We rent survey gear to land surveyors and quarry firms, and they keep asking for a drone that works where there's no strip to take off or land on. I want a small fixed-wing mapping drone that comes with its own portable elastic catapult. We'd need 300 sets a year. These units go from customer to customer, live outdoors in mud and wet grass, and do about 1,000 launches a year each, so whatever wears has to be easy to change in the field.

The drone carries our mapping camera, looking straight down. Its body is 110 x 60 x 38 mm, and the lens is 54 mm across and sticks out another 26 mm. Allow 0.45 kg for it. I need 0.9 hours of flight on one charge. The drone should leave the catapult at least 10% above its stall speed in still air. It has to come down in a small, rough field without a landing run. Some customers will bring their own aircraft of up to 5 kg, so the catapult must also take those and get them to 10 m/s.

One person sets it up and launches, with no spanners or keys and no power supply on the catapult. Nobody should have to pull harder than 200 N. A knock on the trigger must not be able to fire it while someone is leaning over it. Packed, no piece may be longer than 1.4 m, so it goes in an estate car, and the whole set with all its accessories must stay under 17 kg.

**Design reasoning**

**1. How fast, and how hard to push**

I aim for an aircraft of 3.1 kg with 0.51 m² of wing. At an estimated top lift coefficient of 0.76 it stalls at √(2 × 3.1 × 9.81 / (1.225 × 0.51 × 0.76)) = 11.3 m/s.

Four doubled 8 mm shock cords give eight strands. A strand pulls 155 N at 60% stretch and 60 N at 7%. Through a 2:1 rope the carriage feels 620 N falling to 240 N, on average about 480 N. Over a 1,375 mm stroke that is 660 J. Less 15% loss and 22 J of climb, 539 J remain for 5.7 kg of aircraft and carriage: √(2 × 539 / 5.7) = 13.8 m/s. I carry 13.6. The peak is 620 / 5.7 = 109 m/s², or 11 g.

A 1 m stroke would pack shorter, but gives only 11.7 m/s, hardly more than the stall.

**2. Hiding long cords in a short rail**

Cords tied straight to the carriage would need 1,375 / 0.53 = 2.6 m of free length and would stretch past 4 m, on a 2.3 m rail. Instead they pull a shuttle inside the rail, whose sheave doubles the travel of a 5 mm nylon rope. The shuttle moves only 688 mm.

Each cord ends in steel balls that drop into a comb in the rail's mouth, so a worn cord is changed through the rail's windows by hand.

**3. A rail that comes apart but survives the stop**

The rail is 75 mm square aluminium tube with a 3 mm wall, in lengths of 1,250 and 1,050 mm. Triangular windows lighten it and give access. An inner sleeve joins the lengths, and a pin with a 19.9 mm shoulder locks them. The cords press the joint together; the stop tries to part it with up to 15 kN.

**4. Stopping the carriage in 30 mm**

The empty carriage arrives with ½ × 2.6 × 13.6² = 240 J. Steel springs alone fail: within this stroke the five coils store about 19 J. They mainly return the buffers. Polyurethane tubes, one between each pair of side springs and one inside the top spring, take most of the rest, with an estimated peak of 13 to 15 kN.

The top buffer takes two fifths of it, to limit pitching. A 12 × 450 mm stake through the rail's foot passes the recoil to the ground. For quarry rock or deep mud, where it can't hold, another anchor must be drawn.

**5. What the rollers do to the rail**

Eight flanged rollers run above and below the rail on sealed track rollers rated 4.2 kN static. I expect 2.4 to 4 kN each at the stop. Each pair sits on one ground 6 mm rod, which runs right through the axle and has its threads outside the side plates. With a shoulder screw at each end instead, the thread undercuts inside the axle would reach about 1,000 of 1,100 MPa at the worst stop.

The last five pairs of windows in each flank are 76 × 48 mm with 8 mm corners, where the others are 96 × 54 mm with 3.5 mm. The small form leaves 34 mm posts between the pairs and 13.5 mm chords under the rollers. At the stop the rollers bear on the last two pairs. They cross the other three as the carriage rebounds, when large windows might briefly pass yield at their corners.

The front rail's first pair is large, for the hand that hooks the cords. To rebound as far as that, 393 mm against 240 to 417 N, the carriage would need 129 of its 240 J, more than I expect the buffers to return.

**6. Pushing the aircraft, then getting out of its way**

The aircraft rests on two foam-tyred wheels 498 mm apart, and a pin on a post pushes a hook in its belly. The propeller's tips sweep down to about 292 mm above the rail's underside, while the post's fork reaches 378 mm. A fixed post would be struck. This one stands on its heel while it pushes, then falls forward under its own momentum.

**7. Cocking and safeguarding**

A 4:1 tackle cuts 620 N to 155 N, about 180 N with friction. A steel hook catches a ball bearing on the carriage's rear axle; the estimated pull to open it is 50 N on a lanyard. A 4 mm chain, screwed to the hub by hand, holds the carriage with 2 mm of slack if the latch is knocked open.

With the chain alone, only the latch would hold while the stud is unscrewed before a launch. So a 6 mm pin blocks the latch. It is pushed through the side plates' windows, the rail and the latch while the tackle still holds, and a spring ball keeps it there. It is drawn last, by its own 2 m lanyard, from clear of the rail.

**8. An aircraft without a tail**

A tail behind a pusher propeller needs booms, which would have to pass the post and wheels. A flying wing avoids them. It needs reflexed sections and downturned winglets. I estimate the centre of mass 30 mm ahead of the neutral point, and much of that margin comes from the winglets.

The wings slide on with 10 mm carbon rods, and one thumb screw locks each.

**9. Coming down on rough ground**

A belly landing at 11.3 m/s slides 11.3² / (2 × 0.5 × 9.81) = 13 m across the lens opening. A 1.8 m parachute avoids that. Its latch servo has an upright shaft, so the hatch's lift can't turn it, and its supply doesn't depend on the speed controller. A strap stops the hatch short of the propeller. Over most of the launch hook's plate lie 26 mm of foam to take the landing.

**10. Torque and energy in the air**

- Elevons: at 20 m/s, full dynamic pressure on 0.020 m² at a third of the 82 mm chord is 0.13 N·m. The worst place is 20° down, where the horn's lever has shrunk from 18 to about 10.7 mm and the servo arm's is still 15.5: 0.13 × 15.5 / 10.7 = 0.19 N·m, against 0.2 rated and 0.35 at the servo's peak.
- Propeller: 160 W at 8,500 rpm is 0.18 N·m, against 0.45 rated. Full throttle takes more, and so does cruise if the propeller turns slower; both must be measured.
- Battery: 14.8 V × 11 Ah = 163 Wh; 0.9 h at 160 W takes 144 Wh.

Cables lie in moulded lanes. Each wing's servo plug has enough slack to be joined by hand before the wing goes home.

**Making 300 sets**

- Rails, sleeves and legs: sawn tube, then routed or milled.
- Brackets, blocks and hub: milled. Side plates, deck, post and uprights: laser-cut plate with drilled holes. These plates, the hub, buffer brackets, clevis, axles and crossbar arms are 7075.
- Sheaves, axles, pins and rollers: turned; bearing seats bored or turned to fit. The axle rods are 42CrMo4, hardened and tempered like a class 12.9 screw, then ground.
- Shells, wings, winglets and elevons: bead foam at 50 g/l, with drafted pockets so the tools open.
- Root ribs, horns, scoop and mast: nylon powder, since they are small and curved.
- Bought: cords, rope, bearings, springs of polyurethane, tackle, chain, stake, servos, motor, radios and parachute.

**Assembly and service**

1. Slide head sleeve, shuttle and joint sleeve into the front rail.
2. Build the carriage and slide it on. Tighten its axle nuts to 8 N·m before the deck goes on.
3. Fit the head sheave and buffers, which trap the carriage, then the legs.
4. Fit stop, latch and chain to the rear rail, join the rails and thread the cords.
5. Glue tray, motor mount, hook plate and spar tubes into the lower shell, lay in the speed controller and parachute, close it, then add camera, battery, wings and propeller.

In the field, cords, wings and crossbar arms come off by hand, and the legs fold.

**Check against the brief**

- 10% above stall: not shown yet. With the full 0.45 kg camera I calculate 13.6 against 11.5 m/s, 18% above, but on estimated lift and losses, and cold or worn cords pull less. Both speeds must be measured. The foam's density must be held.
- 5 kg aircraft at 10 m/s: speed met by calculation, about 11.8 m/s. Belly hook and wing must fit the post and wheels, which don't adjust. The buyer must say which aircraft come; those that don't fit need their own post and uprights.
- 0.9 h: met on paper with 12% of a new battery left; to be tested. Age and cold can use that up, so the capacity at which it is replaced must be set.
- Camera: met; a pocket 2% under its 110 × 60 mm grips the body, and the 54 mm lens has a 55 mm well, deeper than its 26 mm.
- No landing run: met in principle, at about 5 m/s for a drag coefficient of 0.8; descent and drift to be tested.
- 200 N: to be tested; 180 N is estimated with a clean tackle, and grit in its sheaves could use up the margin.
- No spanners or keys: met for set-up and cord changes; the stake needs a mallet, so one of up to 1 kg belongs to the set.
- One person, no power supply: the catapult has no electrics, so the second is met; set-up by one person must be tried.
- Accidental firing: met, as long as the latch's pin is set on cocking and drawn last, from clear of the rail. Until then a knock can neither open the latch nor load the chain. The chain is the second guard; it breaks at 6 kN against an estimated snatch of 2.6 kN. That is just past its proof load of 2.5 kN, so a chain that has caught the carriage must be changed.
- 1.4 m: met; the longest piece is the 1,250 mm rear rail.
- 17 kg: to be weighed. About 14.1 kg, 0.65 kg of stake, tackle, handle and latch pin and 1 kg of mallet make 15.75 kg; charger, radio transmitter, packing and what the tow rope's new fastening and the anchor for rock and mud add must fit into the other 1.25 kg.
- Mud and wet grass: to be tested. The launcher's steel is coated or stainless, and its 7075, which would corrode if bare, is anodised. That costs fatigue strength, so these parts must be life-tested. The bearings, the pins and the post's pivot are zinc-coated, since common stainless ones of their size bear less. The aircraft's motor and servos come unsealed. Before they are fitted, the motor's windings are varnished, and the servos' seams are closed with silicone and their shafts greased. That is against splashes; the aircraft isn't for rain until the hatch's vent and finger hole have covers and the bare autopilot board a coating.
- Wear parts easy to change in the field: met for the cords. Missed for the tow rope, whose eyes sit on pressed pins, and for the rollers, whose axle nuts need spanners. A rope that threads in and fastens at both ends by hand has still to be worked out, and the model doesn't have it. Its fixed end must be brought out of the head sleeve, since a link in there would run into the shuttle's sheave on cocking. The buffers' cushions, the bearings of latch and sheaves, and the propeller need tools too. They and the rollers are put to the buyer below.
- 1,000 launches a year: to be tested.
- 300 a year: the processes suit it; not costed.

Three weak spots remain. A broken axle rod could free the carriage, so the rods must be checked for fatigue, and the track rollers for their load, up to 4 of 4.2 kN. The stress in the flank windows that the rollers cross on the rebound must be worked out again for their smaller form, and the life test must look for cracks in all the front rail's flank windows. And the aircraft must never fly without its winglets.

To the buyer: no set may go out until the tow rope can be changed by hand, the anodised 7075 parts have passed their life test, and the checks on axle rods, track rollers and flank windows are done. May the rollers be changed with two spanners, and the cushions, bearings and propeller with tools? If not, they need fastenings worked by hand. And which aircraft of their own will customers bring?

design.py (build123d, millimetres) builds the pieces and their assembly, and ends with product, the parts list, where each made piece names the folder of its shop programs. Part 1 of 4:

FILE: design.py
"""Portable elastic catapult with a foam flying wing on its carriage."""

import functools
import math

from build123d import *


AL, AL7, POM, PHENOLIC, STAINLESS, C45 = "aluminium 6061-T6", "aluminium 7075-T6", "acetal (POM)", "phenolic laminate", "stainless steel 303", "steel C45"

# ---------------------------------------------------------------- launcher sizes
# Rail frame: x across, y up the rail from its rear end, z up from its underside.
SLOPE = 17
RAIL_LENGTH, RAIL_JOINT, RAIL_SIDE, RAIL_WALL, RAIL_NOSE_R = 2300, 1250, 75, 3, 30
HALF = RAIL_SIDE / 2
CELL, CELL_STRUT, CELL_PITCH, TOP_WINDOW, SIDE_WINDOW = 96, 20, 110, 48, 54
CELL_R = 3.5  # window corners suit a 6 mm cutter
REAR_CELLS = (147, 362, *(617 + CELL_PITCH * k for k in range(5)))
FRONT_TOP_CELLS = tuple(1352 + CELL_PITCH * k for k in range(7))
FRONT_SIDE_CELLS = (1402,)  # large, for the hand that hooks the cords
# At the stop the rollers bear on the flanks' last two cells, behind the side plates, and on the rebound they cross three more. These five keep the pitch, but are smaller and rounder, with wide posts between them
STOP_CELL, STOP_WINDOW, STOP_CELL_R = 76, 48, 8
STOP_CELLS = tuple(FRONT_SIDE_CELLS[-1] + CELL_PITCH * k + (CELL - STOP_CELL) / 2 for k in range(1, 6))
SHORT_CELL, REAR_GUSSET, FRONT_GUSSET, GUSSET = (1272, 66), 597, 1388, 62
PEG_SLOT, CHAIN_SLOT, LATCH_SLOT, HAND_WINDOW = (105, 115), (298, 350), (520, 560), (1167, 1238)  # the chain's slot runs on forward, so that the chain pulls straight
# Before the launcher is cocked, its stake is driven through the slot and the floor under it, 340 mm into the ground, and takes the recoil
STAKE_D, STAKE_L, STAKE_HEAD, STAKE_Y = 12, 450, (22, 5), sum(PEG_SLOT) / 2
SLEEVE_STOCK, SLEEVE_SIDE, SLEEVE_BORE, SLEEVE_WINDOW, SLEEVE_LEAD = 70, 68.6, 54, 40, 1.5
JOINT_SLEEVE, HEAD_SLEEVE, FLOOR_WINDOW, JOINT_WINDOW = (1160, 1330), (2170, 2281), (2184, 2267), (1262, 1320)
SLEEVE_WALL = (SLEEVE_SIDE - SLEEVE_BORE) / 2
SLEEVE_SCREWS = [(y, z) for y in (1270, 1318) for z in (22, 53)]
# The stop's blow, 15 kN at most, crosses the joint on the pin's shoulder, where the rail's floor bears 23 kN. The sleeve's screws are set with the pin in place
JOINT_Y, JOINT_SHOULDER, JOINT_HOLE, JOINT_HEAD, JOINT_THREAD, JOINT_RELIEF, JOINT_NUT = 1203, (19.9, 9), 20, (32, 4.5), (8, 20), (6.2, 2.5), (30, 8)

STROKE, OVERTRAVEL, BUFFER_STROKE = 1375, 2, 30
PLATE_Y, PLATE_Z, PLATE_X, PLATE_T, LUG_R = (1868, 2074), (2, 102), 42, 6, 15
ROLLER_D, ROLLER_W, FLANGE_D, FLANGE_T, ROLLER_PLAY = 24, 14, 28, 2.6, 0.5
UPPER_Z, LOWER_Z = RAIL_SIDE + ROLLER_D / 2, -ROLLER_D / 2 - ROLLER_PLAY
AXLES = [(1900, UPPER_Z), (2044, UPPER_Z), (1891, LOWER_Z), (2044, LOWER_Z)]
AXLE_D, ROLLER_X, AXLE_WASHER = 12, 26.5, (6.4, 12, 1.6)
# Track roller NATR 6, bearings 6200 and 6801: bore, where the rings meet, outside, width
ROLLER_BEARING, SHEAVE_BEARING, SEAR_BEARING = (6, 11.9, 12, 19, 12), (10, 16.4, 16.5, 30, 9), (12, 14.9, 15, 21, 5)
# At the stop a roller takes 2.4 to 4 kN, and its track roller bears 4.2 kN. It sits on a ground rod, which runs right through the axle and fits reamed holes in axle and side plates
BEARING_X, BEARING_SIDE = PLATE_X - AXLE_WASHER[2] - ROLLER_BEARING[4], (14, 0.5)
# The rod's M6 threads lie outside the side plates, where nothing bends them. Its nuts, tightened to 8 N m, clamp the track rollers by their side washers.
# Bore, how far the rod is ground under size, how far its ground part and its ends stand out of the side plates
AXLE_BORE, AXLE_ROD_PLAY, AXLE_ROD_OUT, AXLE_CHAMFER = ROLLER_BEARING[0], 0.03, (0.8, 10), 0.3
DOWEL_GRIP, SHEAVE_GRIP, ROLLER_GRIP = 0.02, 0.02, 0.03  # interference of pressed pins and bearings
SHEAVE_SEAT_BAND = (-0.008, 0.013)  # 30 N7 of ISO 286, for an outer ring that turns under its load
PLATE_WINDOWS = [[(1881, 83), (1881, 13), (1948, 48)], [(1906, 88), (1963, 88), (1963, 56)], [(1904, 12), (1963, 12), (1963, 42)],
                 [(1978, 88), (2035, 88), (1978, 56)], [(1978, 12), (2030, 12), (1978, 42)], [(1991, 48), (2026, 69), (2026, 28)]]
DECK_T, DECK_SCREWS = 8, (1878, 1940, 2002, 2064)
DECK_TOP, PLATE_OUT = PLATE_Z[1] + DECK_T, PLATE_X + PLATE_T
STRIKER_L, STRIKER_BASE, STRIKER_SCREWS = 44, 5, [(y, z) for y in (2036, 2047, 2058) for z in (20, 55)]
TOW_Y, TOW_HALF, TOW_T, TOW_KEEL, TOW_WAIST, TOW_PIN = (2022, 2100), 25, 8, 10, (2037, 2068), (2088, 84)
CLEVIS_HALF, CLEVIS_FOOT, CLEVIS_SCREWS = 14, 5, [(x, y) for x in (-19, 19) for y in (2029, 2076)]
POST_Y, POST_PIVOT_Z, POST_T, POST_W, POST_TIP_W, POST_HEEL, POST_TOP = 2052, 133, 12, 16, 11, 20, 352
POST_ROOT_W = 22  # the post widens rearward round its pivot, between the clevis's cheeks
POST_FRONT = POST_Y + POST_W / 2
POST_PIVOT_Y, CLEVIS_NOSE = POST_FRONT - POST_ROOT_W / 2, POST_PIVOT_Z - POST_ROOT_W / 2
FORK_Z, FORK_HALF, FORK_SLOT, FORK_PIN_Z, FORK_SCREWS = (330, 378), 10, 5.6, 371, (336, 346)
POST_FREE = 80  # once the hook has run so far ahead, the post falls clear under it
FORK_SCREW_Y = POST_Y + (POST_W - POST_TIP_W) / 2
POST_HOLES = [(POST_Y + 1.5, POST_PIVOT_Z + 57 + 36 * k) for k in range(4)]
POST_LUG, POST_EYE, POST_EYE_D = (21, 27, 59, 17), (POST_Y - 14, POST_PIVOT_Z + 33), 8  # the lug by which the post is raised: foot, peak and tail over the pivot, height
# Squeezed rubber washers give the post and each leg their drag. The post's are thicker, and so take up its plate's tolerance: bore, outside, free and fitted thickness
FRICTION_WASHER, POST_WASHER = (8, 16, 2, 1.7), (8, 16, 4, 3.1)
POST_PAD, POST_PAD_Z = (POST_T, 80, 3), POST_PIVOT_Z + 132
CLEVIS_GAP = POST_T / 2 + POST_WASHER[3]
# At the stop each upright twists its arm with 60 N m, and the arm's root is bent with 170 N m. The pockets are therefore blind
ARM_Y, ARM_W, ARM_T, ARM_ROOT, ARM_END, ARM_POCKET = 1800, 20, 10, 3.5, 259, (12, 1.5)
ARM_POCKETS = [*((53 + 43 * k, 90 + 43 * k) for k in range(4)), (225, 239)]
HUB_HALF, HUB_Y, HUB_TOP, HUB_PLATE_T, THUMB_X, THUMB_HOLE, HUB_STUD_Y = 36, (1782, 1826), 127, 6, 21, 6.4, 1818
TAIL_WAIST, TAIL_WINDOW = 1862, (5, 19, 1842, 1868)
FOOT_SIDE, FOOT_W, FOOT_H, FOOT_SCREW, STUD_D, STUD_L, STUD_HEAD = 18, 12, 23, 138, 6, 30, (14, 6)
# Von Mises stresses at the stop, notches included, where 7075 yields at 500 MPa: 390 in the arm, 320 in the upright, 290 in the deck's tail.
UPRIGHT_T, UPRIGHT_W, UPRIGHT_TIP_W, UPRIGHT_EYE = 5, 15, 10, 5
WHEEL_D, WHEEL_W, WHEEL_HUB_D, WHEEL_WELL, WHEEL_RIM = 52, 18, 24, 3, 2
ARM_TOP, FOOT_X, WHEEL_X = DECK_TOP + ARM_T, ARM_END - FOOT_SIDE / 2, ARM_END - 1 - WHEEL_W / 2

PAD_D, PAD_L, PAD_THREAD, PAD_DIMPLE = 30, 22, 7, (6, 1.5)
BUFFER_X, BUFFER_ZS, BUFFER_OUT, BUFFER_EDGE, BUFFER_PLATE_T, BUFFER_HEEL = 56, (16.5, 58.5), 71, 2, 8, (HALF + 1, 4)
BRACKET_Y, BRACKET_T, BRACKET_WEB, BRACKET_BASE = (2178, 2220), 9, 6, 6
BRACKET_SCREWS = [(2213, 18), (2213, HALF), (2213, 57), (2194, 31), (2194, 44)]
SHEAR_PIN, SHEAR_PIN_L, DOWEL_D = (2203, HALF), 16, 8  # a dowel takes each bracket's blow into rail and sleeve
TOP_Z, BLOCK_L, BLOCK_YS, BLOCK_TOP, BLOCK_SCREW_X, BLOCK_SCREW_YS = 103, 32, (2180, 2240), 120, 22, (6, 16, 26)
ROD_D, ROD_GUIDE_D, ROD_STUD, ROD_THREAD, ROD_RELIEF = 10, 8, 14, 8, (4.6, 2)
# A polyurethane ring under each nut's washer stops the buffer's return, with 2.8 kN at most: bore, outside, thickness
REBOUND_RING, ROD_WASHER = (8, 16, 6), (6.4, 18, 1.6)
ROD_SLIDE_D = ROD_GUIDE_D - 0.06
SIDE_SEAT, TOP_SEAT = PLATE_Y[1] + PAD_L + BUFFER_PLATE_T, TOW_Y[1] + PAD_L + BUFFER_PLATE_T
# The carriage brings 240 J to a staked rail, and stops within 28 mm of the stroke, at 13 to 15 kN. The top buffer takes two fifths of that from the start, so that the carriage hardly pitches.
# Polyurethane takes most of it: a tube between each pair of side springs, and one inside the top spring, with room to bulge
SIDE_CUSHION, CUSHION_PIN_L, TOP_POCKET = (7.7, 18, 70), 50, (22, 20)
TOP_CUSHION = (10.2, 19, BLOCK_YS[1] + TOP_POCKET[1] - TOP_SEAT)
# Springs: wire, outside, active coils, free length, fitted length. The side springs are shot-peened.
SIDE_SPRING = (2.5, 18, 13, BRACKET_Y[0] - SIDE_SEAT + 3, BRACKET_Y[0] - SIDE_SEAT)
TOP_SPRING = (2.5, 27, 16, BLOCK_YS[1] - TOP_SEAT + 14, BLOCK_YS[1] - TOP_SEAT)

LEG_SIDE, LEG_WALL, LEG_SPLAY, LEG_MITRE, LEG_PIVOT, LEG_ABOVE = 25, 1.5, 17, 30, (82, 2252, -12), 80
SOCKET_WALL, SOCKET_ROOF, LEG_LOCK, LEG_LOCK_L, SOCKET_HOLES = 5.5, (85, 91), 70, 40, (28, 52)
LEG_FLANGE_Y, LEG_FLANGE_Z, LEG_SCREWS = (2221, 2281), (8, 66), [(y, z) for y in (2227.5, 2273.5) for z in (20, 54)]

# Four doubled shock cords pull a shuttle, whose sheave doubles the tow rope's travel. The rope pulls with 620 N, falling to 240 N: 660 J.
# Less 15% of loss and 22 J of climb, they bring 3.1 kg of aircraft and 2.6 kg of carriage to 13.6 m/s, at 11 g at most; a 5 kg aircraft leaves at 12 m/s. One cord serves a trial without aircraft.
# The cords are hooked once, before the rail is staked: one end slack, the other drawn 200 mm at 60 N. With all unhooked, the rail parts.
# For each launch a 4:1 tackle, hooked on the rail's mouth and slung round the hub, draws the carriage into the latch (180 N by hand). The latch is pinned, the carriage chained, and the tackle taken off.
CORD_D, CORD_BALL, CORD_ROW, CORD_ROLLER, CORD_SPACER = 8, 8, 12, (17, 9), (27, 17)
CORD_XS = [side * (CORD_SPACER[1] + CORD_ROLLER[1] * k) / 2 for side in (1, -1) for k in (1, 3)]
CORD_ENDS = [(x, HALF + side * CORD_ROW) for side in (1, -1) for x in CORD_XS]
TACKLE_AT, TACKLE_SPAN, TACKLE_SHEAVE, TACKLE_CHEEK, TACKLE_EYE, TACKLE_LINE = (-60, -300), 200, (38, 9), 3, 36, 6
ANCHOR_Y, ANCHOR_T, ANCHOR_Z, ANCHOR_SLOT, ANCHOR_SEAT = 16, 10, (12, 55), 3.6, 7
ANCHOR_SCREWS = [(ANCHOR_Y + ANCHOR_T / 2, HALF + side * 5) for side in (1, -1)]
# The nylon rope gives when the shuttle overruns the stop, and holds the snatch to 1.8 kN on each sheave, whose bearing bears 2.36 kN
ROPE_D, ROPE_PIN, ROPE_PIN_L = 5, (2180, 53.5), 65
# With that overrun, the shuttle has 20 mm to spare at the joint sleeve, and when cocked 4.5 mm at the head sleeve
SHUTTLE_Y, SHUTTLE_L, CHEEK_T, SHUTTLE_PLAY = 1397, 80, 7, 0.5
SHUTTLE_PINS = [(13, 0), (53, 0)]
HEAD_SHEAVE, HEAD_PITCH_R, SHUTTLE_PITCH_R, SHEAVE_W, SHEAVE_SLOT = (2264, 47.5), 32.5, 22.5, 14, (2224, 16)
SHEAVE_RIM, ROPE_GROOVE, CIRCLIP = 3, 6, (31.4, 1.2)  # groove and ring of DIN 472, 30
# Two guard pins and the cords' spacer stand 1 mm off the shuttle sheave's rim, and keep a slack rope in its groove
GUARD_PIN, GUARD_LEAN = (6, 60), 15
GUARD_R, GUARD_DEPTH = SHUTTLE_PITCH_R + SHEAVE_RIM + 1 + GUARD_PIN[0] / 2, (GUARD_PIN[1] - SLEEVE_BORE) / 2 + 0.2
BALL_Y = ANCHOR_Y + ANCHOR_SEAT / 2 - CORD_BALL / math.sqrt(2)
CORD_L = SHUTTLE_Y + SHUTTLE_PINS[0][0] - BALL_Y
PIN_D, RAIL_BORE, SPACER = 10, RAIL_SIDE - 2 * RAIL_WALL, (10.2, 13.5)
# Chain DIN 763, 4 x 32, 8 inside: works at 1 kN, is proved at 2.5 and breaks at 6. A tripped latch snatches it with 2 to 2.6 kN, and leaves 730 N on it.
CHAIN_WIRE, CHAIN_PITCH, CHAIN_INSIDE, CHAIN_LINKS, QUICK_LINK_INSIDE, CHAIN_NOTCH = 4, 32, 8, 4, 11.5, (7, 13)
LATCH_PIVOT, LATCH_T, LATCH_SWING, LATCH_UNDERCUT, LATCH_EYE, LATCH_SEAT = (565, 63), 6, 20, 2, (489, 62), (537, 55)
PIN_THREAD, POST_THREAD, STOP_THREAD, FOOT_THREAD, DECK_THREAD, PIVOT_THREAD = (5, 11), (5, 9), (4, 8.5), (5, 11.3), (3, 9.5), (6, 13)
ANCHOR_THREAD, LEG_LOCK_THREAD = (4, 8.2), (6, 12)
CHAIN_PIN, LANYARD_PIN, HANDLE, HANK = (312, 63), (478, 14), (20, 90), (70, -130)
CROSS_PINS = [LATCH_PIVOT, CHAIN_PIN, LANYARD_PIN]
# Until the launch, a pin through both flanks and the latch keeps it shut. With the carriage cocked, it passes through the side plates' windows, above the cords: its diameter and length, its head's diameter and length
LATCH_PIN_AT, LATCH_PIN = (516, 62), (6, 80, 12, 25)
STOP_FACE, STOP_L, STOP_W, STOP_H, STOP_SCREW_X = AXLES[0][0] - STROKE - OVERTRAVEL - SEAR_BEARING[3] / 2, 11, 22, 14, 6
SPRING_POST_FLANGE, SPRING_POST_H = 3, 30
LATCH_SPRING = (1, 11, 14, 62, LATCH_SEAT[1] - RAIL_WALL - SPRING_POST_FLANGE)

# ---------------------------------------------------------------- aircraft sizes
# Aircraft frame: x to the right wing, y forward from the tail, z up from the thrust line.
# The airframe is moulded from bead foam of FOAM_DENSITY g/cm3, and the aircraft weighs 3.1 kg. With its winglets, the wing has 0.51 m2 and its neutral point at y = 324; the centre of mass lies 30 mm ahead of that.
# With its reflexed sections it trims at CL 0.4 with 3 degrees of up elevon, and stalls, root first, at CL 0.76 and 11.3 m/s with 13 degrees. It is launched at 1.2 times that speed.
FOAM_DENSITY = 0.05
AIR_AT, AIR_PITCH, DIHEDRAL = (0, 1555, 445), 1.5, 1.5
CHORDS = (0, 0, 0.22, 0.55, 0.86, 1)
# Stations: x, leading edge, trailing edge, half height of the trailing edge, four Bezier heights above, four below.
BODY_ROWS = [
    (0, 697, 0, 32, 42, 90, 61, 46, 68, 106, 60, 43),
    (14, 694, 0, 29, 42, 88, 60, 45, 67, 104, 59, 41),
    (25, 688, 0, 21, 41, 85, 60, 45, 66, 101, 59, 41),
    (34, 679, 2, 7, 40, 81, 60, 44, 64, 97, 59, 39),
    (45, 668, 20, 4.5, 39, 77, 57, 34, 60, 90, 56, 28),
    (58, 648, 45, 2.5, 37, 71, 50, 22, 52, 80, 47, 17),
    (72, 616, 66, 2, 31, 64, 39, 14, 36, 66, 34, 11),
    (88, 581, 84, 2, 23, 57, 28, 10, 22, 50, 22, 9),
    (108, 553, 99, 2, 19, 49, 21, 7, 16, 36, 17, 9),
    (131, 534, 108, 2, 18, 43, 17, 5, 14, 29, 16, 10),
    (155, 517, 111, 2, 18, 40, 16, 4, 14, 26, 16, 11),
    (177, 503, 110, 2, 18, 39, 16, 4, 14, 25, 16, 11)]
TRAIL_STRIP = [(62, 8), (39, 23), (44, 56), (64, 100), (104, 136), (190, 146), (190, 8)]  # the thin trailing edge belongs wholly to the upper shell
ROOT_ROW, TIP_ROW = BODY_ROWS[-1], (656, 200, -14, 1.6, 13, 26, 4, 2, 7, 11, 14, 8)
ROOT_X, RIB_W, RIB_END, RIB_WALL = ROOT_ROW[0], 14, 140, 2.5
RIB_WINDOWS = [(225, 267), (283, 346), (364, 420), (423, 478)]
TONGUE_Y, TONGUE, LOCK_SEAT, LOCK_SCREW_L = 180, (58, 16, 5), -10, 14  # a tongue on each wing enters the rib, where a thumb screw passes through it
WINGLET_R, WINGLET_DROOP, WINGLET_RUN, WINGLET_LEAD, WINGLET_TRAIL, WINGLET_TILT = 52, 58, 66, 36, -120, 30
WING_LINE, BODY_LINE, SEAM = ((319, 317), (613, 139)), [(87, 90), (87, 207), (108, 207)], (1.8, 1.4)
ELEVON_LINE, ELEVON_SEAM, SIGHT_HOLE = ((292, 134), (523, 86)), (1.8, 1), 5
SPARS, SPAR_D, SPAR_TUBE_D = ((275, 430), (355, 325)), 10, 12  # y and outer end of each wing rod
LEAD_Y, LEAD_DEPTH, WING_PLUG, POCKET_DRAFT = 256, 6, (28, 10, 5), 1.5
# Each wing's plug lies loose in a bay behind the rib. Its leads let it be drawn 70 mm out and held by both halves, while the wing stands 130 mm off on its rods
PLUG_BAY, PLUG_BAY_ROOF, PLUG_AT = (108, 229), 7, (158, 254)
# The parachute's bridle has four legs, round both spar tubes, so the aircraft hangs level. They rise through guide tubes and lie in grooves
BRIDLE_X, BRIDLE_D, BRIDLE_ENTRY, BRIDLE_GUIDE = 93, 2.5, (50, 240), (6, 8, 15)
BRIDLE_NOTCH, NOTCH_DRAFT = (42, 58, 240, 247), 5  # in the seat of the parachute's hatch; its flanks lean, since the mould's halves shut along them
HINGE_IN, HINGE_OUT, HINGE_SINK, HINGE_GAP, HINGE_POINTS = (286, 162), (528, 107), 2.5, 0.8, (40, 208)
ELEVON_THROW, LEFT_DROOP, ELEVON_END_GAP, SHANK_DEPTH = 20, 8, 1.5, 21
SERVO_AT, SERVO_SINK, SERVO_ARM, HORN_PIN, PUSHROD_D = (72, 74), 9.5, 16, (100, -24, 18), 2
ARM_HALF, HORN_HALF, BALL_D, BALL_OFF, LINK_L, PUSHROD_L = 1.2, 1.5, 4.8, 4.5, 15, 90
HORN_BASE = [(5, -20, 4), (16, -8, 8), (19, 14, 3)]
COVER_AT, COVER_W, COVER_L, COVER_T, FAIRING_X = (362, 222), 50, 54, 2, 13
FAIRING_ROWS = [(-16, 10, 12.5), (-7, 11, 14), (3, 11, 13.5), (12, 9, 10), (18, 4, 4)]  # y, half width, height
HATCH_GAP, MAIN_SEAT, CHUTE_SEAT = 0.6, 14, 25
MAIN_HATCH = [(30, 283, 40), (85, 297, 6), (81, 450, 300), (68, 545, 90), (36, 618, 30)]
CHUTE_HATCH = [(16, 92, 6), (47, 140, 40), (55, 258, 6)]
MAIN_OPENING = [(72, 283.5, 5), (70, 445, 8), (44, 470, 8), (42, 603, 8)]
CHUTE_BAY, CHUTE_FLOOR, CHUTE_SWING = [(26, 120, 6), (40, 144, 10), (48, 250, 6)], 21, 95
CHUTE_DOME, PACK_END, CHECK_STRAP, STRAP_ROOT = (29, 150, 252, 15), 238, (12, 0.8, 56), 128  # the strap's width, thickness and length between its ends at full stretch
THROAT_ROOF, STRAP_LAP = 16, 20  # the strap's lower end is turned under the roof of the air's throat, and glued there
CLIP_Y, KEEPER_Y, VENT_Y, PLATE_HALF, PLATE_SINK, PAD_T, FINGER_HOLE = (284, 356), (208, 256), (435, 528), 15, 2.6, 3, (-2, 12)
SCOOP_ROWS = [(98, 9, 2), (116, 24, 8), (145, 34, 15), (178, 38, 19), (206, 37, 18)]  # y, half width, height over the crown
MAST_Y, MAST_ROWS = 572, [(-14, 32, 40), (-2, 23, 30), (6, 16, 21), (17, 13, 17), (27, 11, 14), (31, 7, 9)]  # height, half width, half length
MAST_FOOT = (578, 22.5, 28)  # y, half width, half length: the flare ends in a rim 1 mm high or more
CHUTE_SERVO, LATCH_THROW, TUNNEL, CLIP_BAR = (0, 267.5, 16), 75, (22, 24), (30, 6)
MOTOR_TUNNEL, MOTOR_FACE, MOUNT_T, MOUNT_W, MOUNT_H, MOTOR_SCREWS = 50, 44, 3, 58, 56, [(-12.5, 0), (12.5, 0), (0, -9.5), (0, 9.5)]  # 19 x 25 mm cross of a 35 mm outrunner
PROP_Y, PROP_D, PROP_PITCH, PROP_HUB_L = -15, 305, 203, 10
BLADE_ROWS = [(5, 9, 6), (20, 15, 5), (42, 24, 3.8), (70, 27, 3), (100, 23, 2.2), (130, 15, 1.5), (148, 8, 1), (PROP_D / 2, 3.5, 0.8)]  # radius, chord, thickness
# What the hatches cover
THROAT_FLOOR, DUCT_FLOOR, LANE_FLOOR, CAMERA_FLOOR, BAY_FLOOR, TRAY_T = 27, 34, 22, 30, 36, 3
CAMERA, CAMERA_Y, LENS_D = (110, 60, 38), 315, 54
BATTERY, BATTERY_Y, STRAP_YS, STRAP_W, BATTERY_PAD_T, BATTERY_STOP = (68, 134, 50), 512, (462, 556), 20, 6, (48, 12, 12)
BOARD, BOARD_R, BOARD_Y, BOARD_HOLES, STANDOFF_H = (66, 62, 1.6), 3, 400, [(x, y) for x in (-29, 29) for y in (-27, 27)], 12
# Sockets on the autopilot: x, y, poles. The supply has a series of its own, and sockets that take the same plug have supply, signals and earth on the same pins.
SOCKETS = {"power": (15, 25.5, 6), "right servo": (-17.5, -26, 3), "left servo": (-6, -26, 3), "controller": (5.5, -26, 3), "parachute": (17, -26, 3),
           "gps": (-14, 26, 6), "radio": (-28.5, -13, 4), "receiver": (-28.5, 0.5, 3), "airspeed": (-28.5, 14, 4), "camera": (28.5, -14, 5), "arming": (3.5, -13, 2)}
ARMING, ARMING_WELL = (-45, 420), 20  # reached through the belly, well ahead of the propeller
SIDE_BAY, SIDE_BAY_FLOOR, MAGNET_Y = (114, 315), 10, 610
# The pitot tube stands in the right wing's root, its static holes 80 mm ahead of the leading edge, where the air has 97% of the flight speed: x, y of its tail, length
PITOT, SENSOR, SENSOR_AT, SENSOR_FLOOR = (150, 480, 130), (16, 22, 11), (76, 424), 7
HOOK_T, HOOK_RAKE, HOOK_Y, HOOK_TABS, HOOK_TOE = 5, 25, (470, 536), ((472, 484), (514, 526)), (9, 3.5)
# The hook's plate lies in the belly, with 26 mm of foam over it to take a landing. Even driven in flush, the hook stops short of the battery's tray
HOOK_PLATE, HOOK_FLOOR = (44, 100, 2), 62
TRAY_TOP = TRAY_T - BAY_FLOOR

COARSE = {2: 0.4, 3: 0.5, 4: 0.7, 5: 0.8, 6: 1, 8: 1.25}
X, Y, Z = Vector(1, 0, 0), Vector(0, 1, 0), Vector(0, 0, 1)
CUT, KEEP, SIDES = Mode.SUBTRACT, Mode.INTERSECT, (1, -1)
RAIL = Rot(SLOPE, 0, 0)
ON_RAIL = Pos(*AIR_AT) * Rot(AIR_PITCH, 0, 0)
AIR = RAIL * ON_RAIL


# ---------------------------------------------------------------- features
def sin(a):
    return math.sin(math.radians(a))


def cos(a):
    return math.cos(math.radians(a))


def box(x0, x1, y0, y1, z0, z1):
    return Solid.make_box(abs(x1 - x0), abs(y1 - y0), abs(z1 - z0), Plane((min(x0, x1), min(y0, y1), min(z0, z1))))


def rod(at, along, d, length):
    return Solid.make_cylinder(d / 2, length, Plane(at, z_dir=along))


def drill(at, along, d, depth):
    add(rod(at, along, d, depth), mode=CUT)


def tap(at, along, d, depth):
    """A blind thread, with its pilot hole two pitches deeper."""
    drill(at, along, d, depth)
    drill(at, along, d - COARSE[d], depth + 2 * COARSE[d])


def outline(points, r=0):
    """A face through corners (u, v) or (u, v, radius); r rounds those that name no radius."""
    if sum(a[0] * b[1] - b[0] * a[1] for a, b in zip(points, [*points[1:], points[0]])) < 0:
        points = points[::-1]
    face = Face(Wire.make_polygon([p[:2] for p in points]))
    for p in points:
        if radius := p[2] if len(p) > 2 else r:
            face = face.fillet_2d(radius, [face.vertices().sort_by_distance((*p[:2], 0))[0]])
    return face


def oblong(u0, u1, v0, v1, r=0):
    return outline([(u0, v0), (u1, v0), (u1, v1), (u0, v1)], r)


def both_sides(half):
    return outline([*half, *((-p[0], *p[1:]) for p in half[::-1])])


def prism(face, z0, z1, draft=0):
    start, way = face.moved(Pos(0, 0, z0)), Z * (z1 - z0)
    return Solid.extrude_taper(start if z1 > z0 else -start, way, draft) if draft else Solid.extrude(start, way)


def turned(points):
    """A round piece about z from its half section (radius, z)."""
    with BuildPart() as piece:
        with BuildSketch(Plane.XZ):
            add(outline(points))
        revolve(axis=Axis.Z)
    return piece.part


def ring(bore, outside, length):
    return turned([(bore / 2, 0), (outside / 2, 0), (outside / 2, length), (bore / 2, length)])


def mirrored(right):
    with BuildPart() as left:
        add(right.mirror(Plane.YZ))
    return left.part


def seat(at, out):
    """The place of a round piece whose z points along out."""
    return Plane(at, z_dir=out).location


def solve(f, low, high):
    for _ in range(45):
        middle = (low + high) / 2
        low, high = (middle, high) if f(middle) * f(low) > 0 else (low, middle)
    return low


def spot(place, x=0, y=0, z=0):
    return (place * Pos(x, y, z)).position


def way(place, x, y, z):
    return (spot(place, x, y, z) - spot(place)).normalized()


def twin(place, side):
    """A place on the right side, or its match on the left for a piece that is symmetric in its own x."""
    flip = lambda v: Vector(-v.X, v.Y, v.Z)
    return place if side > 0 else Plane(flip(spot(place)), x_dir=-flip(way(place, 1, 0, 0)), z_dir=flip(way(place, 0, 0, 1))).location


def turned_over(place, side):
    """Likewise for a piece that is symmetric in its own z."""
    return place if side > 0 else twin(place, side) * Rot(0, 180, 0)


# ---------------------------------------------------------------- rail
def truss(starts, width, length=CELL, r=CELL_R):
    """Pairs of triangular windows along u, parted by a diagonal strut."""
    h, tip = width / 2, length - CELL_STRUT
    return [outline(corners, r) for u in starts for corners in
            ([(u, -h), (u + tip, -h), (u, h + 3)], [(u + length, h), (u + length - tip, h), (u + length, -h - 3)])]


def gusset(u):
    return outline([(u - GUSSET, -SIDE_WINDOW / 2), (u, -SIDE_WINDOW / 2), (u, SIDE_WINDOW / 2)], CELL_R)


RAIL_FLANK = Plane((0, 0, HALF), x_dir=Y, z_dir=X)
RAIL_PLAN = Plane((0, 0, HALF), x_dir=Y, z_dir=-Z)
BLOCK_SCREWS = [(side * BLOCK_SCREW_X, y + dy) for y in BLOCK_YS for dy in BLOCK_SCREW_YS for side in SIDES]
STOP_Y = STOP_FACE - STOP_L / 2


def square_tube(side, bore, y0, y1):
    with BuildPart() as tube:
        with BuildSketch(Plane.XZ.offset(-y1)), Locations((0, HALF)):
            Rectangle(side, side)
            Rectangle(bore, bore, mode=CUT)
        extrude(amount=y1 - y0)
    return tube.part


def cross_holes(places, d):
    add([rod((-RAIL_SIDE, y, z), X, d, 2 * RAIL_SIDE) for y, z in places], mode=CUT)


def top_opening(half, y0, y1, r):
    add(prism(oblong(-half, half, y0, y1, r), HALF, RAIL_SIDE + 1), mode=CUT)


def make_rear_rail():
    with BuildPart() as rail:
        add(square_tube(RAIL_SIDE, RAIL_SIDE - 2 * RAIL_WALL, 0, RAIL_JOINT))
        with BuildSketch(RAIL_FLANK):
            add([*truss(REAR_CELLS, SIDE_WINDOW), gusset(REAR_GUSSET)])
        extrude(amount=RAIL_SIDE, both=True, mode=CUT)
        with BuildSketch(RAIL_PLAN):
            add(truss(REAR_CELLS, TOP_WINDOW))
        extrude(amount=RAIL_SIDE, both=True, mode=CUT)
        top_opening(26, *PEG_SLOT, CELL_R)
        top_opening(8, *CHAIN_SLOT, CELL_R)
        top_opening(LATCH_T / 2 + 1, *LATCH_SLOT, CELL_R)
        top_opening(TOP_WINDOW / 2, *HAND_WINDOW, CELL_R)
        drill((0, STAKE_Y, 0), Z, STAKE_D + 0.5, RAIL_SIDE)
        cross_holes(ANCHOR_SCREWS, 4.5)
        cross_holes(CROSS_PINS, 5.5)
        cross_holes([LATCH_PIN_AT], LATCH_PIN[0] + 0.3)
        add([rod((-HALF, y, z), X, PIN_D + 0.1, RAIL_WALL) for y, z in CROSS_PINS], mode=CUT)  # the pins slide in from the left
        for side in SIDES:
            drill((side * STOP_SCREW_X, STOP_Y, RAIL_SIDE), -Z, 4.5, RAIL_WALL)
            drill((side * STOP_SCREW_X, STOP_Y, 0), Z, 8.5, RAIL_WALL)  # way for the key
        drill((0, LATCH_SEAT[0], 0), Z, 5.5, RAIL_WALL)
        drill((0, JOINT_Y, 0), Z, JOINT_HOLE, RAIL_WALL)
    return rail.part


def make_front_rail():
    with BuildPart() as rail:
        add(square_tube(RAIL_SIDE, RAIL_SIDE - 2 * RAIL_WALL, RAIL_JOINT, RAIL_LENGTH))
        with BuildSketch(RAIL_FLANK):
            add(outline([(0, -HALF), (RAIL_LENGTH, -HALF, RAIL_NOSE_R), (RAIL_LENGTH, HALF, RAIL_NOSE_R), (0, HALF)]))
            add([*truss(FRONT_SIDE_CELLS, SIDE_WINDOW), *truss(STOP_CELLS, STOP_WINDOW, STOP_CELL, STOP_CELL_R), gusset(FRONT_GUSSET)], mode=CUT)
        extrude(amount=RAIL_SIDE, both=True, mode=KEEP)
        with BuildSketch(RAIL_PLAN):
            add([*truss(FRONT_TOP_CELLS, TOP_WINDOW), *truss(SHORT_CELL[:1], TOP_WINDOW, SHORT_CELL[1])])
        extrude(amount=RAIL_SIDE, both=True, mode=CUT)
        top_opening(SHEAVE_SLOT[1] / 2, SHEAVE_SLOT[0], RAIL_LENGTH + 10, 6)
        cross_holes([*SLEEVE_SCREWS, *BRACKET_SCREWS, *LEG_SCREWS], 5.5)
        cross_holes([SHEAR_PIN], DOWEL_D + 0.1)
        cross_holes([HEAD_SHEAVE], PIN_D + 0.5)
        add([rod((x, y, RAIL_SIDE), -Z, 5.5, RAIL_WALL) for x, y in BLOCK_SCREWS], mode=CUT)
    return rail.part


def spigot(span):
    with BuildPart() as tube:
        add(square_tube(SLEEVE_SIDE, SLEEVE_BORE, *span))
        ends = tube.faces().sort_by(Axis.Y)
        chamfer([*ends[0].outer_wire().edges(), *ends[-1].outer_wire().edges()], SLEEVE_LEAD)
    return tube.part


def make_joint_sleeve():
    with BuildPart() as sleeve:
        add(spigot(JOINT_SLEEVE))
        top_opening(TOP_WINDOW / 2, *HAND_WINDOW, 6)
        with BuildSketch(RAIL_FLANK):
            add(oblong(*HAND_WINDOW, -SLEEVE_WINDOW / 2, SLEEVE_WINDOW / 2, 10))
        extrude(amount=RAIL_SIDE, both=True, mode=CUT)
        add(prism(oblong(-SLEEVE_WINDOW / 2, SLEEVE_WINDOW / 2, *JOINT_WINDOW, 10), 0, RAIL_SIDE), mode=CUT)
        cross_holes(SLEEVE_SCREWS, 5)
        drill((0, JOINT_Y, 0), Z, JOINT_HOLE, HALF)
    return sleeve.part


def make_head_sleeve():
    with BuildPart() as sleeve:
        add(spigot(HEAD_SLEEVE))
        top_opening(SHEAVE_SLOT[1] / 2, SHEAVE_SLOT[0], RAIL_LENGTH, 6)
        add(prism(oblong(-SLEEVE_WINDOW / 2, SLEEVE_WINDOW / 2, *FLOOR_WINDOW, 10), 0, HALF), mode=CUT)
        cross_holes([*BRACKET_SCREWS, *LEG_SCREWS], 5)
        cross_holes([HEAD_SHEAVE], PIN_D - DOWEL_GRIP)
        cross_holes([ROPE_PIN], DOWEL_D - DOWEL_GRIP)
        cross_holes([SHEAR_PIN], DOWEL_D + 0.1)
        add([rod((x, y, RAIL_SIDE), -Z, 5, RAIL_WALL + SLEEVE_WALL + 1) for x, y in BLOCK_SCREWS], mode=CUT)
    return sleeve.part


def make_joint_pin():
    """Pushed up through the floors of rail and sleeve, and turned by its knurled head. The carriage's lower axles pass 2 mm under it."""
    (d, length), (head, high), (thread, top), (neck, relief) = JOINT_SHOULDER, JOINT_HEAD, JOINT_THREAD, JOINT_RELIEF
    return turned([(0, -high), (head / 2 - 0.5, -high), (head / 2, 0.5 - high), (head / 2, 0), (d / 2, 0), (d / 2, length - 1), (d / 2 - 1, length), (neck / 2, length), (neck / 2, length + relief),
                   (thread / 2, length + relief), (thread / 2, top - 0.9), (neck / 2, top), (0, top)])


def make_joint_nut():
    """Round, and lower than the cords."""
    bore, (r, high) = JOINT_THREAD[0] / 2, (JOINT_NUT[0] / 2, JOINT_NUT[1])
    return turned([(bore, 0), (r, 0, 0.5), (r, high, 1.5), (bore, high)])


def make_stake():
    r, (head, high) = STAKE_D / 2, STAKE_HEAD
    return turned([(0, -STAKE_L), (1, -STAKE_L), (r, 30 - STAKE_L), (r, 0), (head / 2, 0), (head / 2, high, 3), (0, high)])


# ---------------------------------------------------------------- cord drive and latch
def pin_with_threads(d, length, sides=SIDES):
    r, end = d / 2, length / 2
    with BuildPart() as pin:
        add(turned([(0, -end), (r - 0.5, -end), (r, 0.5 - end), (r, end - 0.5), (r - 0.5, end), (0, end)]))
        for side in sides:
            tap((0, 0, side * end), Z * -side, *PIN_THREAD)
    return pin.part


def make_cross_pin():
    return pin_with_threads(PIN_D, RAIL_SIDE - RAIL_WALL, [1])


def make_shuttle_pin():
    return pin_with_threads(PIN_D - 0.02, SLEEVE_BORE)


def sheave(pitch_r, stock=0):
    """The bearing is pressed in from +z against a shoulder, and a circlip keeps it; the groove takes the rope. stock: what is left in the seat for fine boring."""
    half, seat_r, groove, rim = SHEAVE_W / 2, (SHEAVE_BEARING[3] - SHEAVE_GRIP) / 2, ROPE_GROOVE / 2, pitch_r + SHEAVE_RIM
    bore = seat_r - stock
    root, face, clip_r, clip_w, lip = pitch_r - ROPE_D / 2, SHEAVE_BEARING[4] / 2, CIRCLIP[0] / 2, CIRCLIP[1] + 0.1, SHEAVE_BEARING[3] / 2 - 2
    return turned([(lip, -half), (rim - 0.5, -half), (rim, 0.5 - half), (rim, -groove), (root, -groove), (root, groove), (rim, groove), (rim, half - 0.5), (rim - 0.5, half),
                   (seat_r + 0.5, half), (bore, half - 0.5 - stock), (bore, face + clip_w), (clip_r, face + clip_w), (clip_r, face), (bore, face), (bore, -face), (lip, -face)])


def make_circlip():
    with BuildPart() as clip:
        add(ring(CIRCLIP[0] - 5.6, CIRCLIP[0] - 0.02, CIRCLIP[1]))
        add(box(-2, 2, 0, CIRCLIP[0], 0, CIRCLIP[1]), mode=CUT)
    return clip.part


def make_head_sheave():
    return sheave(HEAD_PITCH_R)


def make_shuttle_sheave():
    return sheave(SHUTTLE_PITCH_R)


def make_sheave_spacer():
    return ring(*SPACER, (SLEEVE_BORE - SHEAVE_BEARING[4]) / 2 - 0.1)


def make_latch_spacer():
    return ring(*SPACER, (RAIL_BORE - LATCH_T) / 2 - 0.5)


def make_chain_spacer():
    return ring(*SPACER, (RAIL_BORE - CHAIN_WIRE) / 2 - 0.5)


def make_cord_roller():
    """Lets the cord's two legs even out while it is hooked."""
    return ring(SPACER[0], *CORD_ROLLER)


def make_cord_spacer():
    return ring(SPACER[0], *CORD_SPACER)


GUARD_PINS = [(SHUTTLE_PINS[1][0] - GUARD_R * sin(GUARD_LEAN), side * GUARD_R * cos(GUARD_LEAN)) for side in SIDES]


def make_shuttle_cheek():
    h = HALF - RAIL_WALL - SHUTTLE_PLAY
    with BuildPart() as cheek:
        with BuildSketch():
            add(oblong(0, SHUTTLE_L, -h, h, 8))
        extrude(amount=CHEEK_T)
        with Locations(*((u, v, CHEEK_T) for u, v in SHUTTLE_PINS)):
            CounterSinkHole(2.75, 5.6, counter_sink_angle=90)  # ISO 10642 M5
        for u, v in GUARD_PINS:
            drill((u, v, 0), Z, GUARD_PIN[0] + 0.1, GUARD_DEPTH)
    return cheek.part


def make_cord_anchor():
    """A comb in the rail's mouth. Both ends of a cord pass over it, and are let down into one slot, each with its ball in a seat."""
    half, low = SLEEVE_SIDE / 2, HALF - CORD_ROW - ANCHOR_SLOT / 2
    with BuildPart() as anchor:
        with BuildSketch(Plane.XZ.offset(-ANCHOR_Y)):
            add(oblong(-half, half, *ANCHOR_Z, 1))
            with Locations(*((x, ANCHOR_Z[1]) for x in CORD_XS)):
                SlotOverall(2 * (ANCHOR_Z[1] - low), ANCHOR_SLOT, 90, mode=CUT)
        extrude(amount=-ANCHOR_T)
        with Locations(*(seat((x, ANCHOR_Y, z), -Y) for x, z in CORD_ENDS)):
            CounterSinkHole(ANCHOR_SLOT / 2 - 0.3, ANCHOR_SEAT / 2, counter_sink_angle=90)
        for side in SIDES:
            for y, z in ANCHOR_SCREWS:
                tap((side * half, y, z), X * -side, *ANCHOR_THREAD)
    return anchor.part

def make_shock_cord():
    """From a ball at z = 0, over a short stem, round its roller on the shuttle and back to the other ball. It is threaded through the rail's windows, without tools."""
    r, stem = 0.45 * CORD_D, 30
    with BuildPart() as cord:
        with BuildSketch(Plane((0, CORD_ROW, CORD_L))):
            Circle(r)
        revolve(axis=Axis((0, 0, CORD_L), X), revolution_arc=180)
        with Locations(*((0, side * CORD_ROW, 0) for side in SIDES)):
            add(turned([(0, 0), (1.5, 0), (1.5, stem), (r, stem + 8), (r, CORD_L), (0, CORD_L)]))
            Sphere(CORD_BALL / 2)
    return cord.part


def make_tackle_block():
    """Two sheaves between three cheeks, lying on z = 0, with its eye toward +x."""
    (d, width), t = TACKLE_SHEAVE, TACKLE_CHEEK
    with BuildPart() as block:
        with BuildSketch(*(Plane.XY.offset(k * (t + width)) for k in range(3))):
            add(outline([(-d / 2 - 4, -d / 2 - 4, d / 2), (d / 4, -d / 2 - 4, d / 2), (TACKLE_EYE + 10, -7, 6), (TACKLE_EYE + 10, 7, 6), (d / 4, d / 2 + 4, d / 2), (-d / 2 - 4, d / 2 + 4, d / 2)]))
        extrude(amount=t)
        add([rod((0, 0, t), Z, d - 2 * TACKLE_LINE, 2 * width + t), rod((TACKLE_EYE, 0, t), Z, 6, 2 * width + t)])
    return block.part


def make_tackle_cleat():
    """The other block, with a cam cleat for the line, and a flat hook for the rail's top wall."""
    top, eye = 3 * TACKLE_CHEEK + 2 * TACKLE_SHEAVE[1], TACKLE_EYE
    with BuildPart() as block:
        add(make_tackle_block())
        add([rod((0, side * 11, top), Z, 16, 12) for side in SIDES])
        with BuildSketch(Plane.XY.offset(TACKLE_CHEEK + 1)):
            add(outline([(eye, -3), (eye + 50, -3, 7), (eye + 50, 13, 7), (eye + 28, 13, 1), (eye + 28, 8, 1), (eye + 44, 8, 2), (eye + 44, 3, 2), (eye, 3)]))
        extrude(amount=TACKLE_SHEAVE[1] - 2)
    return block.part


def make_lanyard_handle():
    r, half = HANDLE[0] / 2, HANDLE[1] / 2
    with BuildPart() as handle:
        add(turned([(0, -half), (r, -half, 5), (r, half, 5), (0, half)]))
        drill((-r, 0, 0), X, 4, 2 * r)
    return handle.part


def make_latch():
    """The hook holds a ball bearing on the carriage's rear axle. Its face is undercut, so the load draws it shut; 50 N at the eye open it. The toe stops it open."""
    (py, pz), (ey, ez), (sy, sz) = LATCH_PIVOT, LATCH_EYE, LATCH_SEAT
    axle = Vector(AXLES[0][0] - STROKE - py, UPPER_Z - pz)
    out = axle.normalized().rotate(Axis.Z, LATCH_UNDERCUT)
    touch, along = axle - out * (SEAR_BEARING[3] / 2), Vector(out.Y, -out.X)
    root, crest = touch - along * 15, touch + along * 6
    low, roof, toe = sz - pz, RAIL_SIDE - RAIL_WALL - pz, 22
    toe_top = (roof - toe * sin(LATCH_SWING)) / cos(LATCH_SWING)
    with BuildPart() as latch:
        with BuildSketch():
            add(outline([(6, low, 7), (toe, toe_top - 6, 2), (toe, toe_top), (2, 8, 7), (-8, 8, 3), (crest.X, crest.Y, 4), (root.X, root.Y, 1.5), (ey - py + 7, root.Y, 2), (ey - py + 3, roof, 1),
                         (ey - py - 8, roof, 2), (ey - py - 8, low, 4), (sy - py - 2.5, low), (sy - py - 2.5, low - 6, 1), (sy - py + 2.5, low - 6, 1), (sy - py + 2.5, low)]))
            Circle(PIN_D / 2 + 0.1, mode=CUT)
            with Locations((LATCH_PIN_AT[0] - py, LATCH_PIN_AT[1] - pz)):
                Circle(LATCH_PIN[0] / 2 + 0.3, mode=CUT)
            with Locations((ey - py, ez - pz)):
                Circle(2.5, mode=CUT)
        extrude(amount=LATCH_T / 2, both=True)
    return latch.part


def make_latch_pin():
    """Its head seats on the rail's flank and stands out of the side plate's window; the lanyard is tied through it."""
    d, length, head, high = LATCH_PIN
    with BuildPart() as pin:
        add(turned([(0, -length), (d / 2 - 0.8, -length), (d / 2, 0.8 - length), (d / 2, 0), (head / 2, 0), (head / 2, high, 1), (0, high)]))
        drill((-head / 2, 0, high - 6), X, 4, head)
    return pin.part


def make_spring_post():
    with BuildPart() as post:
        add(turned([(0, 0), (7, 0), (7, SPRING_POST_FLANGE), (4.1, SPRING_POST_FLANGE), (4.1, SPRING_POST_H - 1), (3.1, SPRING_POST_H), (0, SPRING_POST_H)]))
        tap((0, 0, 0), Z, *POST_THREAD)
    return post.part


def make_start_stop():
    with BuildPart() as stop:
        with BuildSketch():
            RectangleRounded(STOP_W, STOP_L, 2)
        extrude(amount=STOP_H)
        for side in SIDES:
            tap((side * STOP_SCREW_X, 0, 0), Z, *STOP_THREAD)
    return stop.part


def chain_link(inside):
    bend, straight = (inside + CHAIN_WIRE) / 2, CHAIN_PITCH - inside
    with BuildPart() as link:
        with BuildLine():
            for side in SIDES:
                Line((-straight / 2, side * bend), (straight / 2, side * bend))
                CenterArc((side * straight / 2, 0), bend, -90 * side, 180)
        with BuildSketch(Plane((0, bend, 0), z_dir=X)):
            Circle(CHAIN_WIRE / 2)
        sweep()
    return link.part


def make_safety_chain():
    """A quick link closes it round the chain pin. With the carriage cocked, the last link lies on the hub and the stud is screwed in through it; that leaves 2 mm of slack."""
    (y, z), link, pitch = CHAIN_PIN, chain_link(CHAIN_INSIDE), CHAIN_PITCH + 0.6
    lie = RAIL_SIDE + (CHAIN_INSIDE + CHAIN_WIRE) / 2 * sin(45) + CHAIN_WIRE / 2 + 0.1
    first = y - QUICK_LINK_INSIDE / 2 - CHAIN_PITCH / 2 - 0.6
    with BuildPart() as chain:
        add(chain_link(QUICK_LINK_INSIDE).moved(Plane((0, y, z + (CHAIN_PITCH - PIN_D) / 2 - 0.03), x_dir=Z, z_dir=X).location))
        for k in range(CHAIN_LINKS):
            add(link.moved(Plane((0, first - pitch * k, lie), x_dir=Y, z_dir=X * (-1) ** k + Z).location))
    return chain.part


# ---------------------------------------------------------------- buffers and legs
def buffer_angle(x0, y0, y1, plate, base):
    """An angle on the rail's flank: a D-shaped plate from y0, and a base along the rail to y1."""
    with BuildPart() as angle:
        with BuildSketch(Plane.XZ.offset(-y0)):
            add(outline([(x0, BUFFER_EDGE), (BUFFER_OUT, BUFFER_EDGE, 14), (BUFFER_OUT, RAIL_SIDE - BUFFER_EDGE, 14), (x0, RAIL_SIDE - BUFFER_EDGE)]))
        extrude(amount=y1 - y0, dir=Y)
        add(box(x0 + base, BUFFER_OUT + 1, y0 + math.copysign(plate, y1 - y0), y1, 0, RAIL_SIDE), mode=CUT)
    return angle.part


def make_buffer_bracket():
    with BuildPart() as bracket:
        add(buffer_angle(HALF, *BRACKET_Y, BRACKET_T, BRACKET_WEB))
        for z in BUFFER_ZS:
            drill((BUFFER_X, BRACKET_Y[0], z), Y, ROD_GUIDE_D, BRACKET_T)
        drill((BUFFER_X, BRACKET_Y[0], HALF), Y, DOWEL_D - DOWEL_GRIP, BRACKET_T)
        cross_holes(BRACKET_SCREWS, 5.5)
        cross_holes([SHEAR_PIN], DOWEL_D - DOWEL_GRIP)
    return bracket.part


def make_buffer_plate():
    """Its heel meets the bracket only if the cushion is overrun."""
    y = SIDE_SEAT - BUFFER_PLATE_T
    with BuildPart() as plate:
        add(buffer_angle(BUFFER_HEEL[0], y, BRACKET_Y[0] - BUFFER_STROKE, BUFFER_PLATE_T, BUFFER_HEEL[1]))
        for z in BUFFER_ZS:
            drill((BUFFER_X, y, z), Y, 6.2, BUFFER_PLATE_T)
    return plate.part


def buffer_rod(step, end):
    """From the spring's seat at z = 0: M6 stud for the pad, body up to step, sliding end up to the washer's shoulder at end, and M6 for the nut."""
    slide, neck, relief, tip = ROD_SLIDE_D / 2, ROD_RELIEF[0] / 2, ROD_RELIEF[1], end + ROD_WASHER[2] + ROD_THREAD
    return turned([(0, -ROD_STUD), (neck, -ROD_STUD), (3, 0.7 - ROD_STUD), (3, -relief), (neck, -relief), (neck, 0), (ROD_D / 2, 0), (ROD_D / 2, step), (slide, step),
                   (slide, end - 0.2), (slide - 0.2, end), (neck, end), (neck, end + relief), (3, end + relief), (3, tip - 0.7), (neck, tip), (0, tip)])


SIDE_ROD = (SIDE_SPRING[4] - BUFFER_STROKE - 1, SIDE_SPRING[4] + BRACKET_T + REBOUND_RING[2])
# The top rod's shoulder meets the block only if the cushion is overrun.
TOP_ROD = (TOP_CUSHION[2] - BUFFER_STROKE, TOP_SPRING[4] + BLOCK_L + REBOUND_RING[2])


def make_side_rod():
    return buffer_rod(*SIDE_ROD)


def make_top_rod():
    return buffer_rod(*TOP_ROD)


def make_spring_seat():
    return ring(6.2, PAD_D - 2, BUFFER_PLATE_T)


def make_buffer_pad():
    with BuildPart() as pad:
        add(turned([(0, 0), (PAD_D / 2, 0), (PAD_D / 2, PAD_L, 3), (0, PAD_L)]))
        drill((0, 0, 0), Z, 6, PAD_THREAD)
        drill((0, 0, PAD_L), -Z, *PAD_DIMPLE)
    return pad.part


def coil(spring):
    return ring(spring[1] - 2 * spring[0], spring[1], spring[4])


def make_side_spring():
    return coil(SIDE_SPRING)


def make_top_spring():
    return coil(TOP_SPRING)


def make_latch_spring():
    return coil(LATCH_SPRING)


def top_block(bore):
    """A bridge over the tow rope, with a foot on each side."""
    foot, arch = RAIL_SIDE + BRACKET_BASE, RAIL_SIDE + 11
    with BuildPart() as block:
        with BuildSketch(Plane.XZ):
            add(both_sides([(8, arch, 6), (8, RAIL_SIDE), (29, RAIL_SIDE), (29, foot, 1), (16.5, foot), (16.5, BLOCK_TOP, 7)]))
        extrude(amount=-BLOCK_L)
        drill((0, 0, TOP_Z), Y, bore, BLOCK_L)
        add([rod((side * BLOCK_SCREW_X, y, foot), -Z, 5.5, BRACKET_BASE) for side in SIDES for y in BLOCK_SCREW_YS], mode=CUT)
    return block.part


def make_spring_guide():
    return top_block(TOP_SPRING[1] + 1)


def make_top_block():
    with BuildPart() as block:
        add(top_block(ROD_GUIDE_D))
        drill((0, 0, TOP_Z), Y, *TOP_POCKET)
    return block.part


# The leg's frame: x out along its pivot, z up the leg.
LEG = Pos(*LEG_PIVOT) * Rot(0, -LEG_SPLAY, 0)
LEG_POINT = spot(RAIL * LEG, LEG_SIDE / 2, -LEG_SIDE / 2).Z / way(RAIL * LEG, 0, 0, 1).Z
LEG_BELOW = LEG_POINT - LEG_SIDE / 2 * math.tan(math.radians(LEG_MITRE))
SOCKET_IN, SOCKET_GAP = -LEG_SIDE / 2 - FRICTION_WASHER[3], LEG_SIDE / 2 + 0.5
SOCKET_OUT = SOCKET_GAP + SOCKET_WALL


def make_leg():
    h = LEG_SIDE / 2
    with BuildPart() as leg:
        with BuildSketch(Plane.XZ):
            add(outline([(-h, LEG_ABOVE), (h, LEG_ABOVE), (h, -LEG_POINT), (-h, LEG_POINT - 2 * LEG_BELOW)]))
        extrude(amount=h, both=True)
        add(box(LEG_WALL - h, h - LEG_WALL, LEG_WALL - h, h - LEG_WALL, -LEG_POINT, LEG_ABOVE), mode=CUT)
        drill((-h, 0, 0), X, 8.1, LEG_SIDE)
        drill((-h, 0, LEG_LOCK), X, 6.3, LEG_SIDE)  # the lock screw passes through both walls
    return leg.part


def make_right_leg_bracket():
    """A wedge sets the splay. The socket's rear wall stops the leg both open and stowed."""
    flat = lambda a, b, r=0: (spot(LEG, a, 0, b).X, spot(LEG, a, 0, b).Z, r)
    y, h, top, flange = LEG_PIVOT[1], LEG_SIDE / 2, SOCKET_ROOF[1], HALF + BRACKET_BASE
    with BuildPart() as bracket:
        with BuildSketch(Plane.XZ.offset(h + SOCKET_WALL - y)):
            add(outline([(HALF, LEG_FLANGE_Z[0]), flat(SOCKET_IN - 16, -11, 3), flat(SOCKET_IN, -11, 1), flat(SOCKET_IN, h + 6, 3.3), flat(SOCKET_IN + 7, h + 6, 3.3), flat(SOCKET_IN + 7, h),
                         flat(SOCKET_OUT, h, 1), flat(SOCKET_OUT, top, 5), flat(SOCKET_IN - 3, top), (HALF, LEG_FLANGE_Z[1])]))
        extrude(amount=-(LEG_SIDE + SOCKET_WALL + 2))
        with BuildSketch(Plane.XZ.offset(h - y)):
            add(outline([flat(SOCKET_IN, 0), flat(SOCKET_GAP, 0), flat(SOCKET_GAP, SOCKET_ROOF[0], 5.5), flat(SOCKET_IN, SOCKET_ROOF[0], 5.5)]))
        extrude(amount=-2 * LEG_SIDE, mode=CUT)
        add(box(HALF, flange, *LEG_FLANGE_Y, *LEG_FLANGE_Z))
        cross_holes(LEG_SCREWS, 5.5)
        inward = way(LEG, -1, 0, 0)
        tap(spot(LEG, SOCKET_IN), inward, *PIVOT_THREAD)
        drill(spot(LEG, SOCKET_OUT, 0, LEG_LOCK), inward, 6.2, SOCKET_WALL)
        drill(spot(LEG, SOCKET_IN, 0, LEG_LOCK), inward, *LEG_LOCK_THREAD)
        for b in SOCKET_HOLES:
            drill(spot(LEG, SOCKET_OUT, 0, b), inward, 7, SOCKET_WALL)
        drill(spot(LEG, 0, 0, top), way(LEG, 0, 0, -1), 5, top - SOCKET_ROOF[0])
    return bracket.part


def make_left_leg_bracket():
    return mirrored(make_right_leg_bracket())


def make_head_bumper():
    return turned([(0, -6), (2.5, -6), (2.5, 0), (13, 0), (13, 20, 12), (0, 20)])


# ---------------------------------------------------------------- carriage
def make_side_plate():
    (y0, y1), (z0, z1), (rear, front) = PLATE_Y, PLATE_Z, (AXLES[2][0], AXLES[3][0])
    low, notch = LOWER_Z - LUG_R, (y1 - BUFFER_PLATE_T, RAIL_SIDE - BUFFER_EDGE + 0.3)
    with BuildPart() as plate:
        with BuildSketch(Plane.YZ):
            add(outline([(y0, z1), (y0, -4, 10), (rear - 12, low, 13), (rear + 11, low, 13), (rear + 24, z0, 12), (front - 25, z0, 12), (front - 11, low, 13), (front + 11, low, 13),
                         (notch[0], z0 - 2, 4), notch, (y1, notch[1], 1), (y1, z1)]))
            add([outline(corners, 4) for corners in PLATE_WINDOWS], mode=CUT)
        extrude(amount=PLATE_T / 2, both=True)
        cross_holes(AXLES, AXLE_BORE)
        cross_holes(STRIKER_SCREWS, 4)
        for y in DECK_SCREWS:
            tap((0, y, z1), -Z, *DECK_THREAD)
    return plate.part


def make_axle():
    with BuildPart() as axle:
        add(rod((0, 0, -BEARING_X), Z, AXLE_D, 2 * BEARING_X))
        drill((0, 0, -BEARING_X), Z, AXLE_BORE, 2 * BEARING_X)
        ends = axle.faces().sort_by(Axis.Z)
        chamfer([*ends[0].edges(), *ends[-1].edges()], AXLE_CHAMFER)
    return axle.part


def make_axle_rod():
    """Hardened and tempered like a class 12.9 screw. Its ground part ends within the outer washers, and M6 threads follow."""
    r, shank, end = (AXLE_BORE - AXLE_ROD_PLAY) / 2, PLATE_OUT + AXLE_ROD_OUT[0], PLATE_OUT + AXLE_ROD_OUT[1]
    return turned([(0, -end), (2.3, -end), (3, 0.7 - end), (3, -shank), (r, -shank), (r, shank), (3, shank), (3, end - 0.7), (2.3, end), (0, end)])


def make_roller():
    r, bore, step = ROLLER_D / 2, (ROLLER_BEARING[3] - ROLLER_GRIP) / 2, ROLLER_W - FLANGE_T
    lip = BEARING_X + BEARING_SIDE[1] - ROLLER_X
    return turned([(8, 0), (r - 0.5, 0), (r, 0.5), (r, step), (FLANGE_D / 2 - 0.6, step), (FLANGE_D / 2, step + 0.6), (FLANGE_D / 2, ROLLER_W), (bore + 0.4, ROLLER_W),
                   (bore, ROLLER_W - 0.4), (bore, lip), (8, lip)])
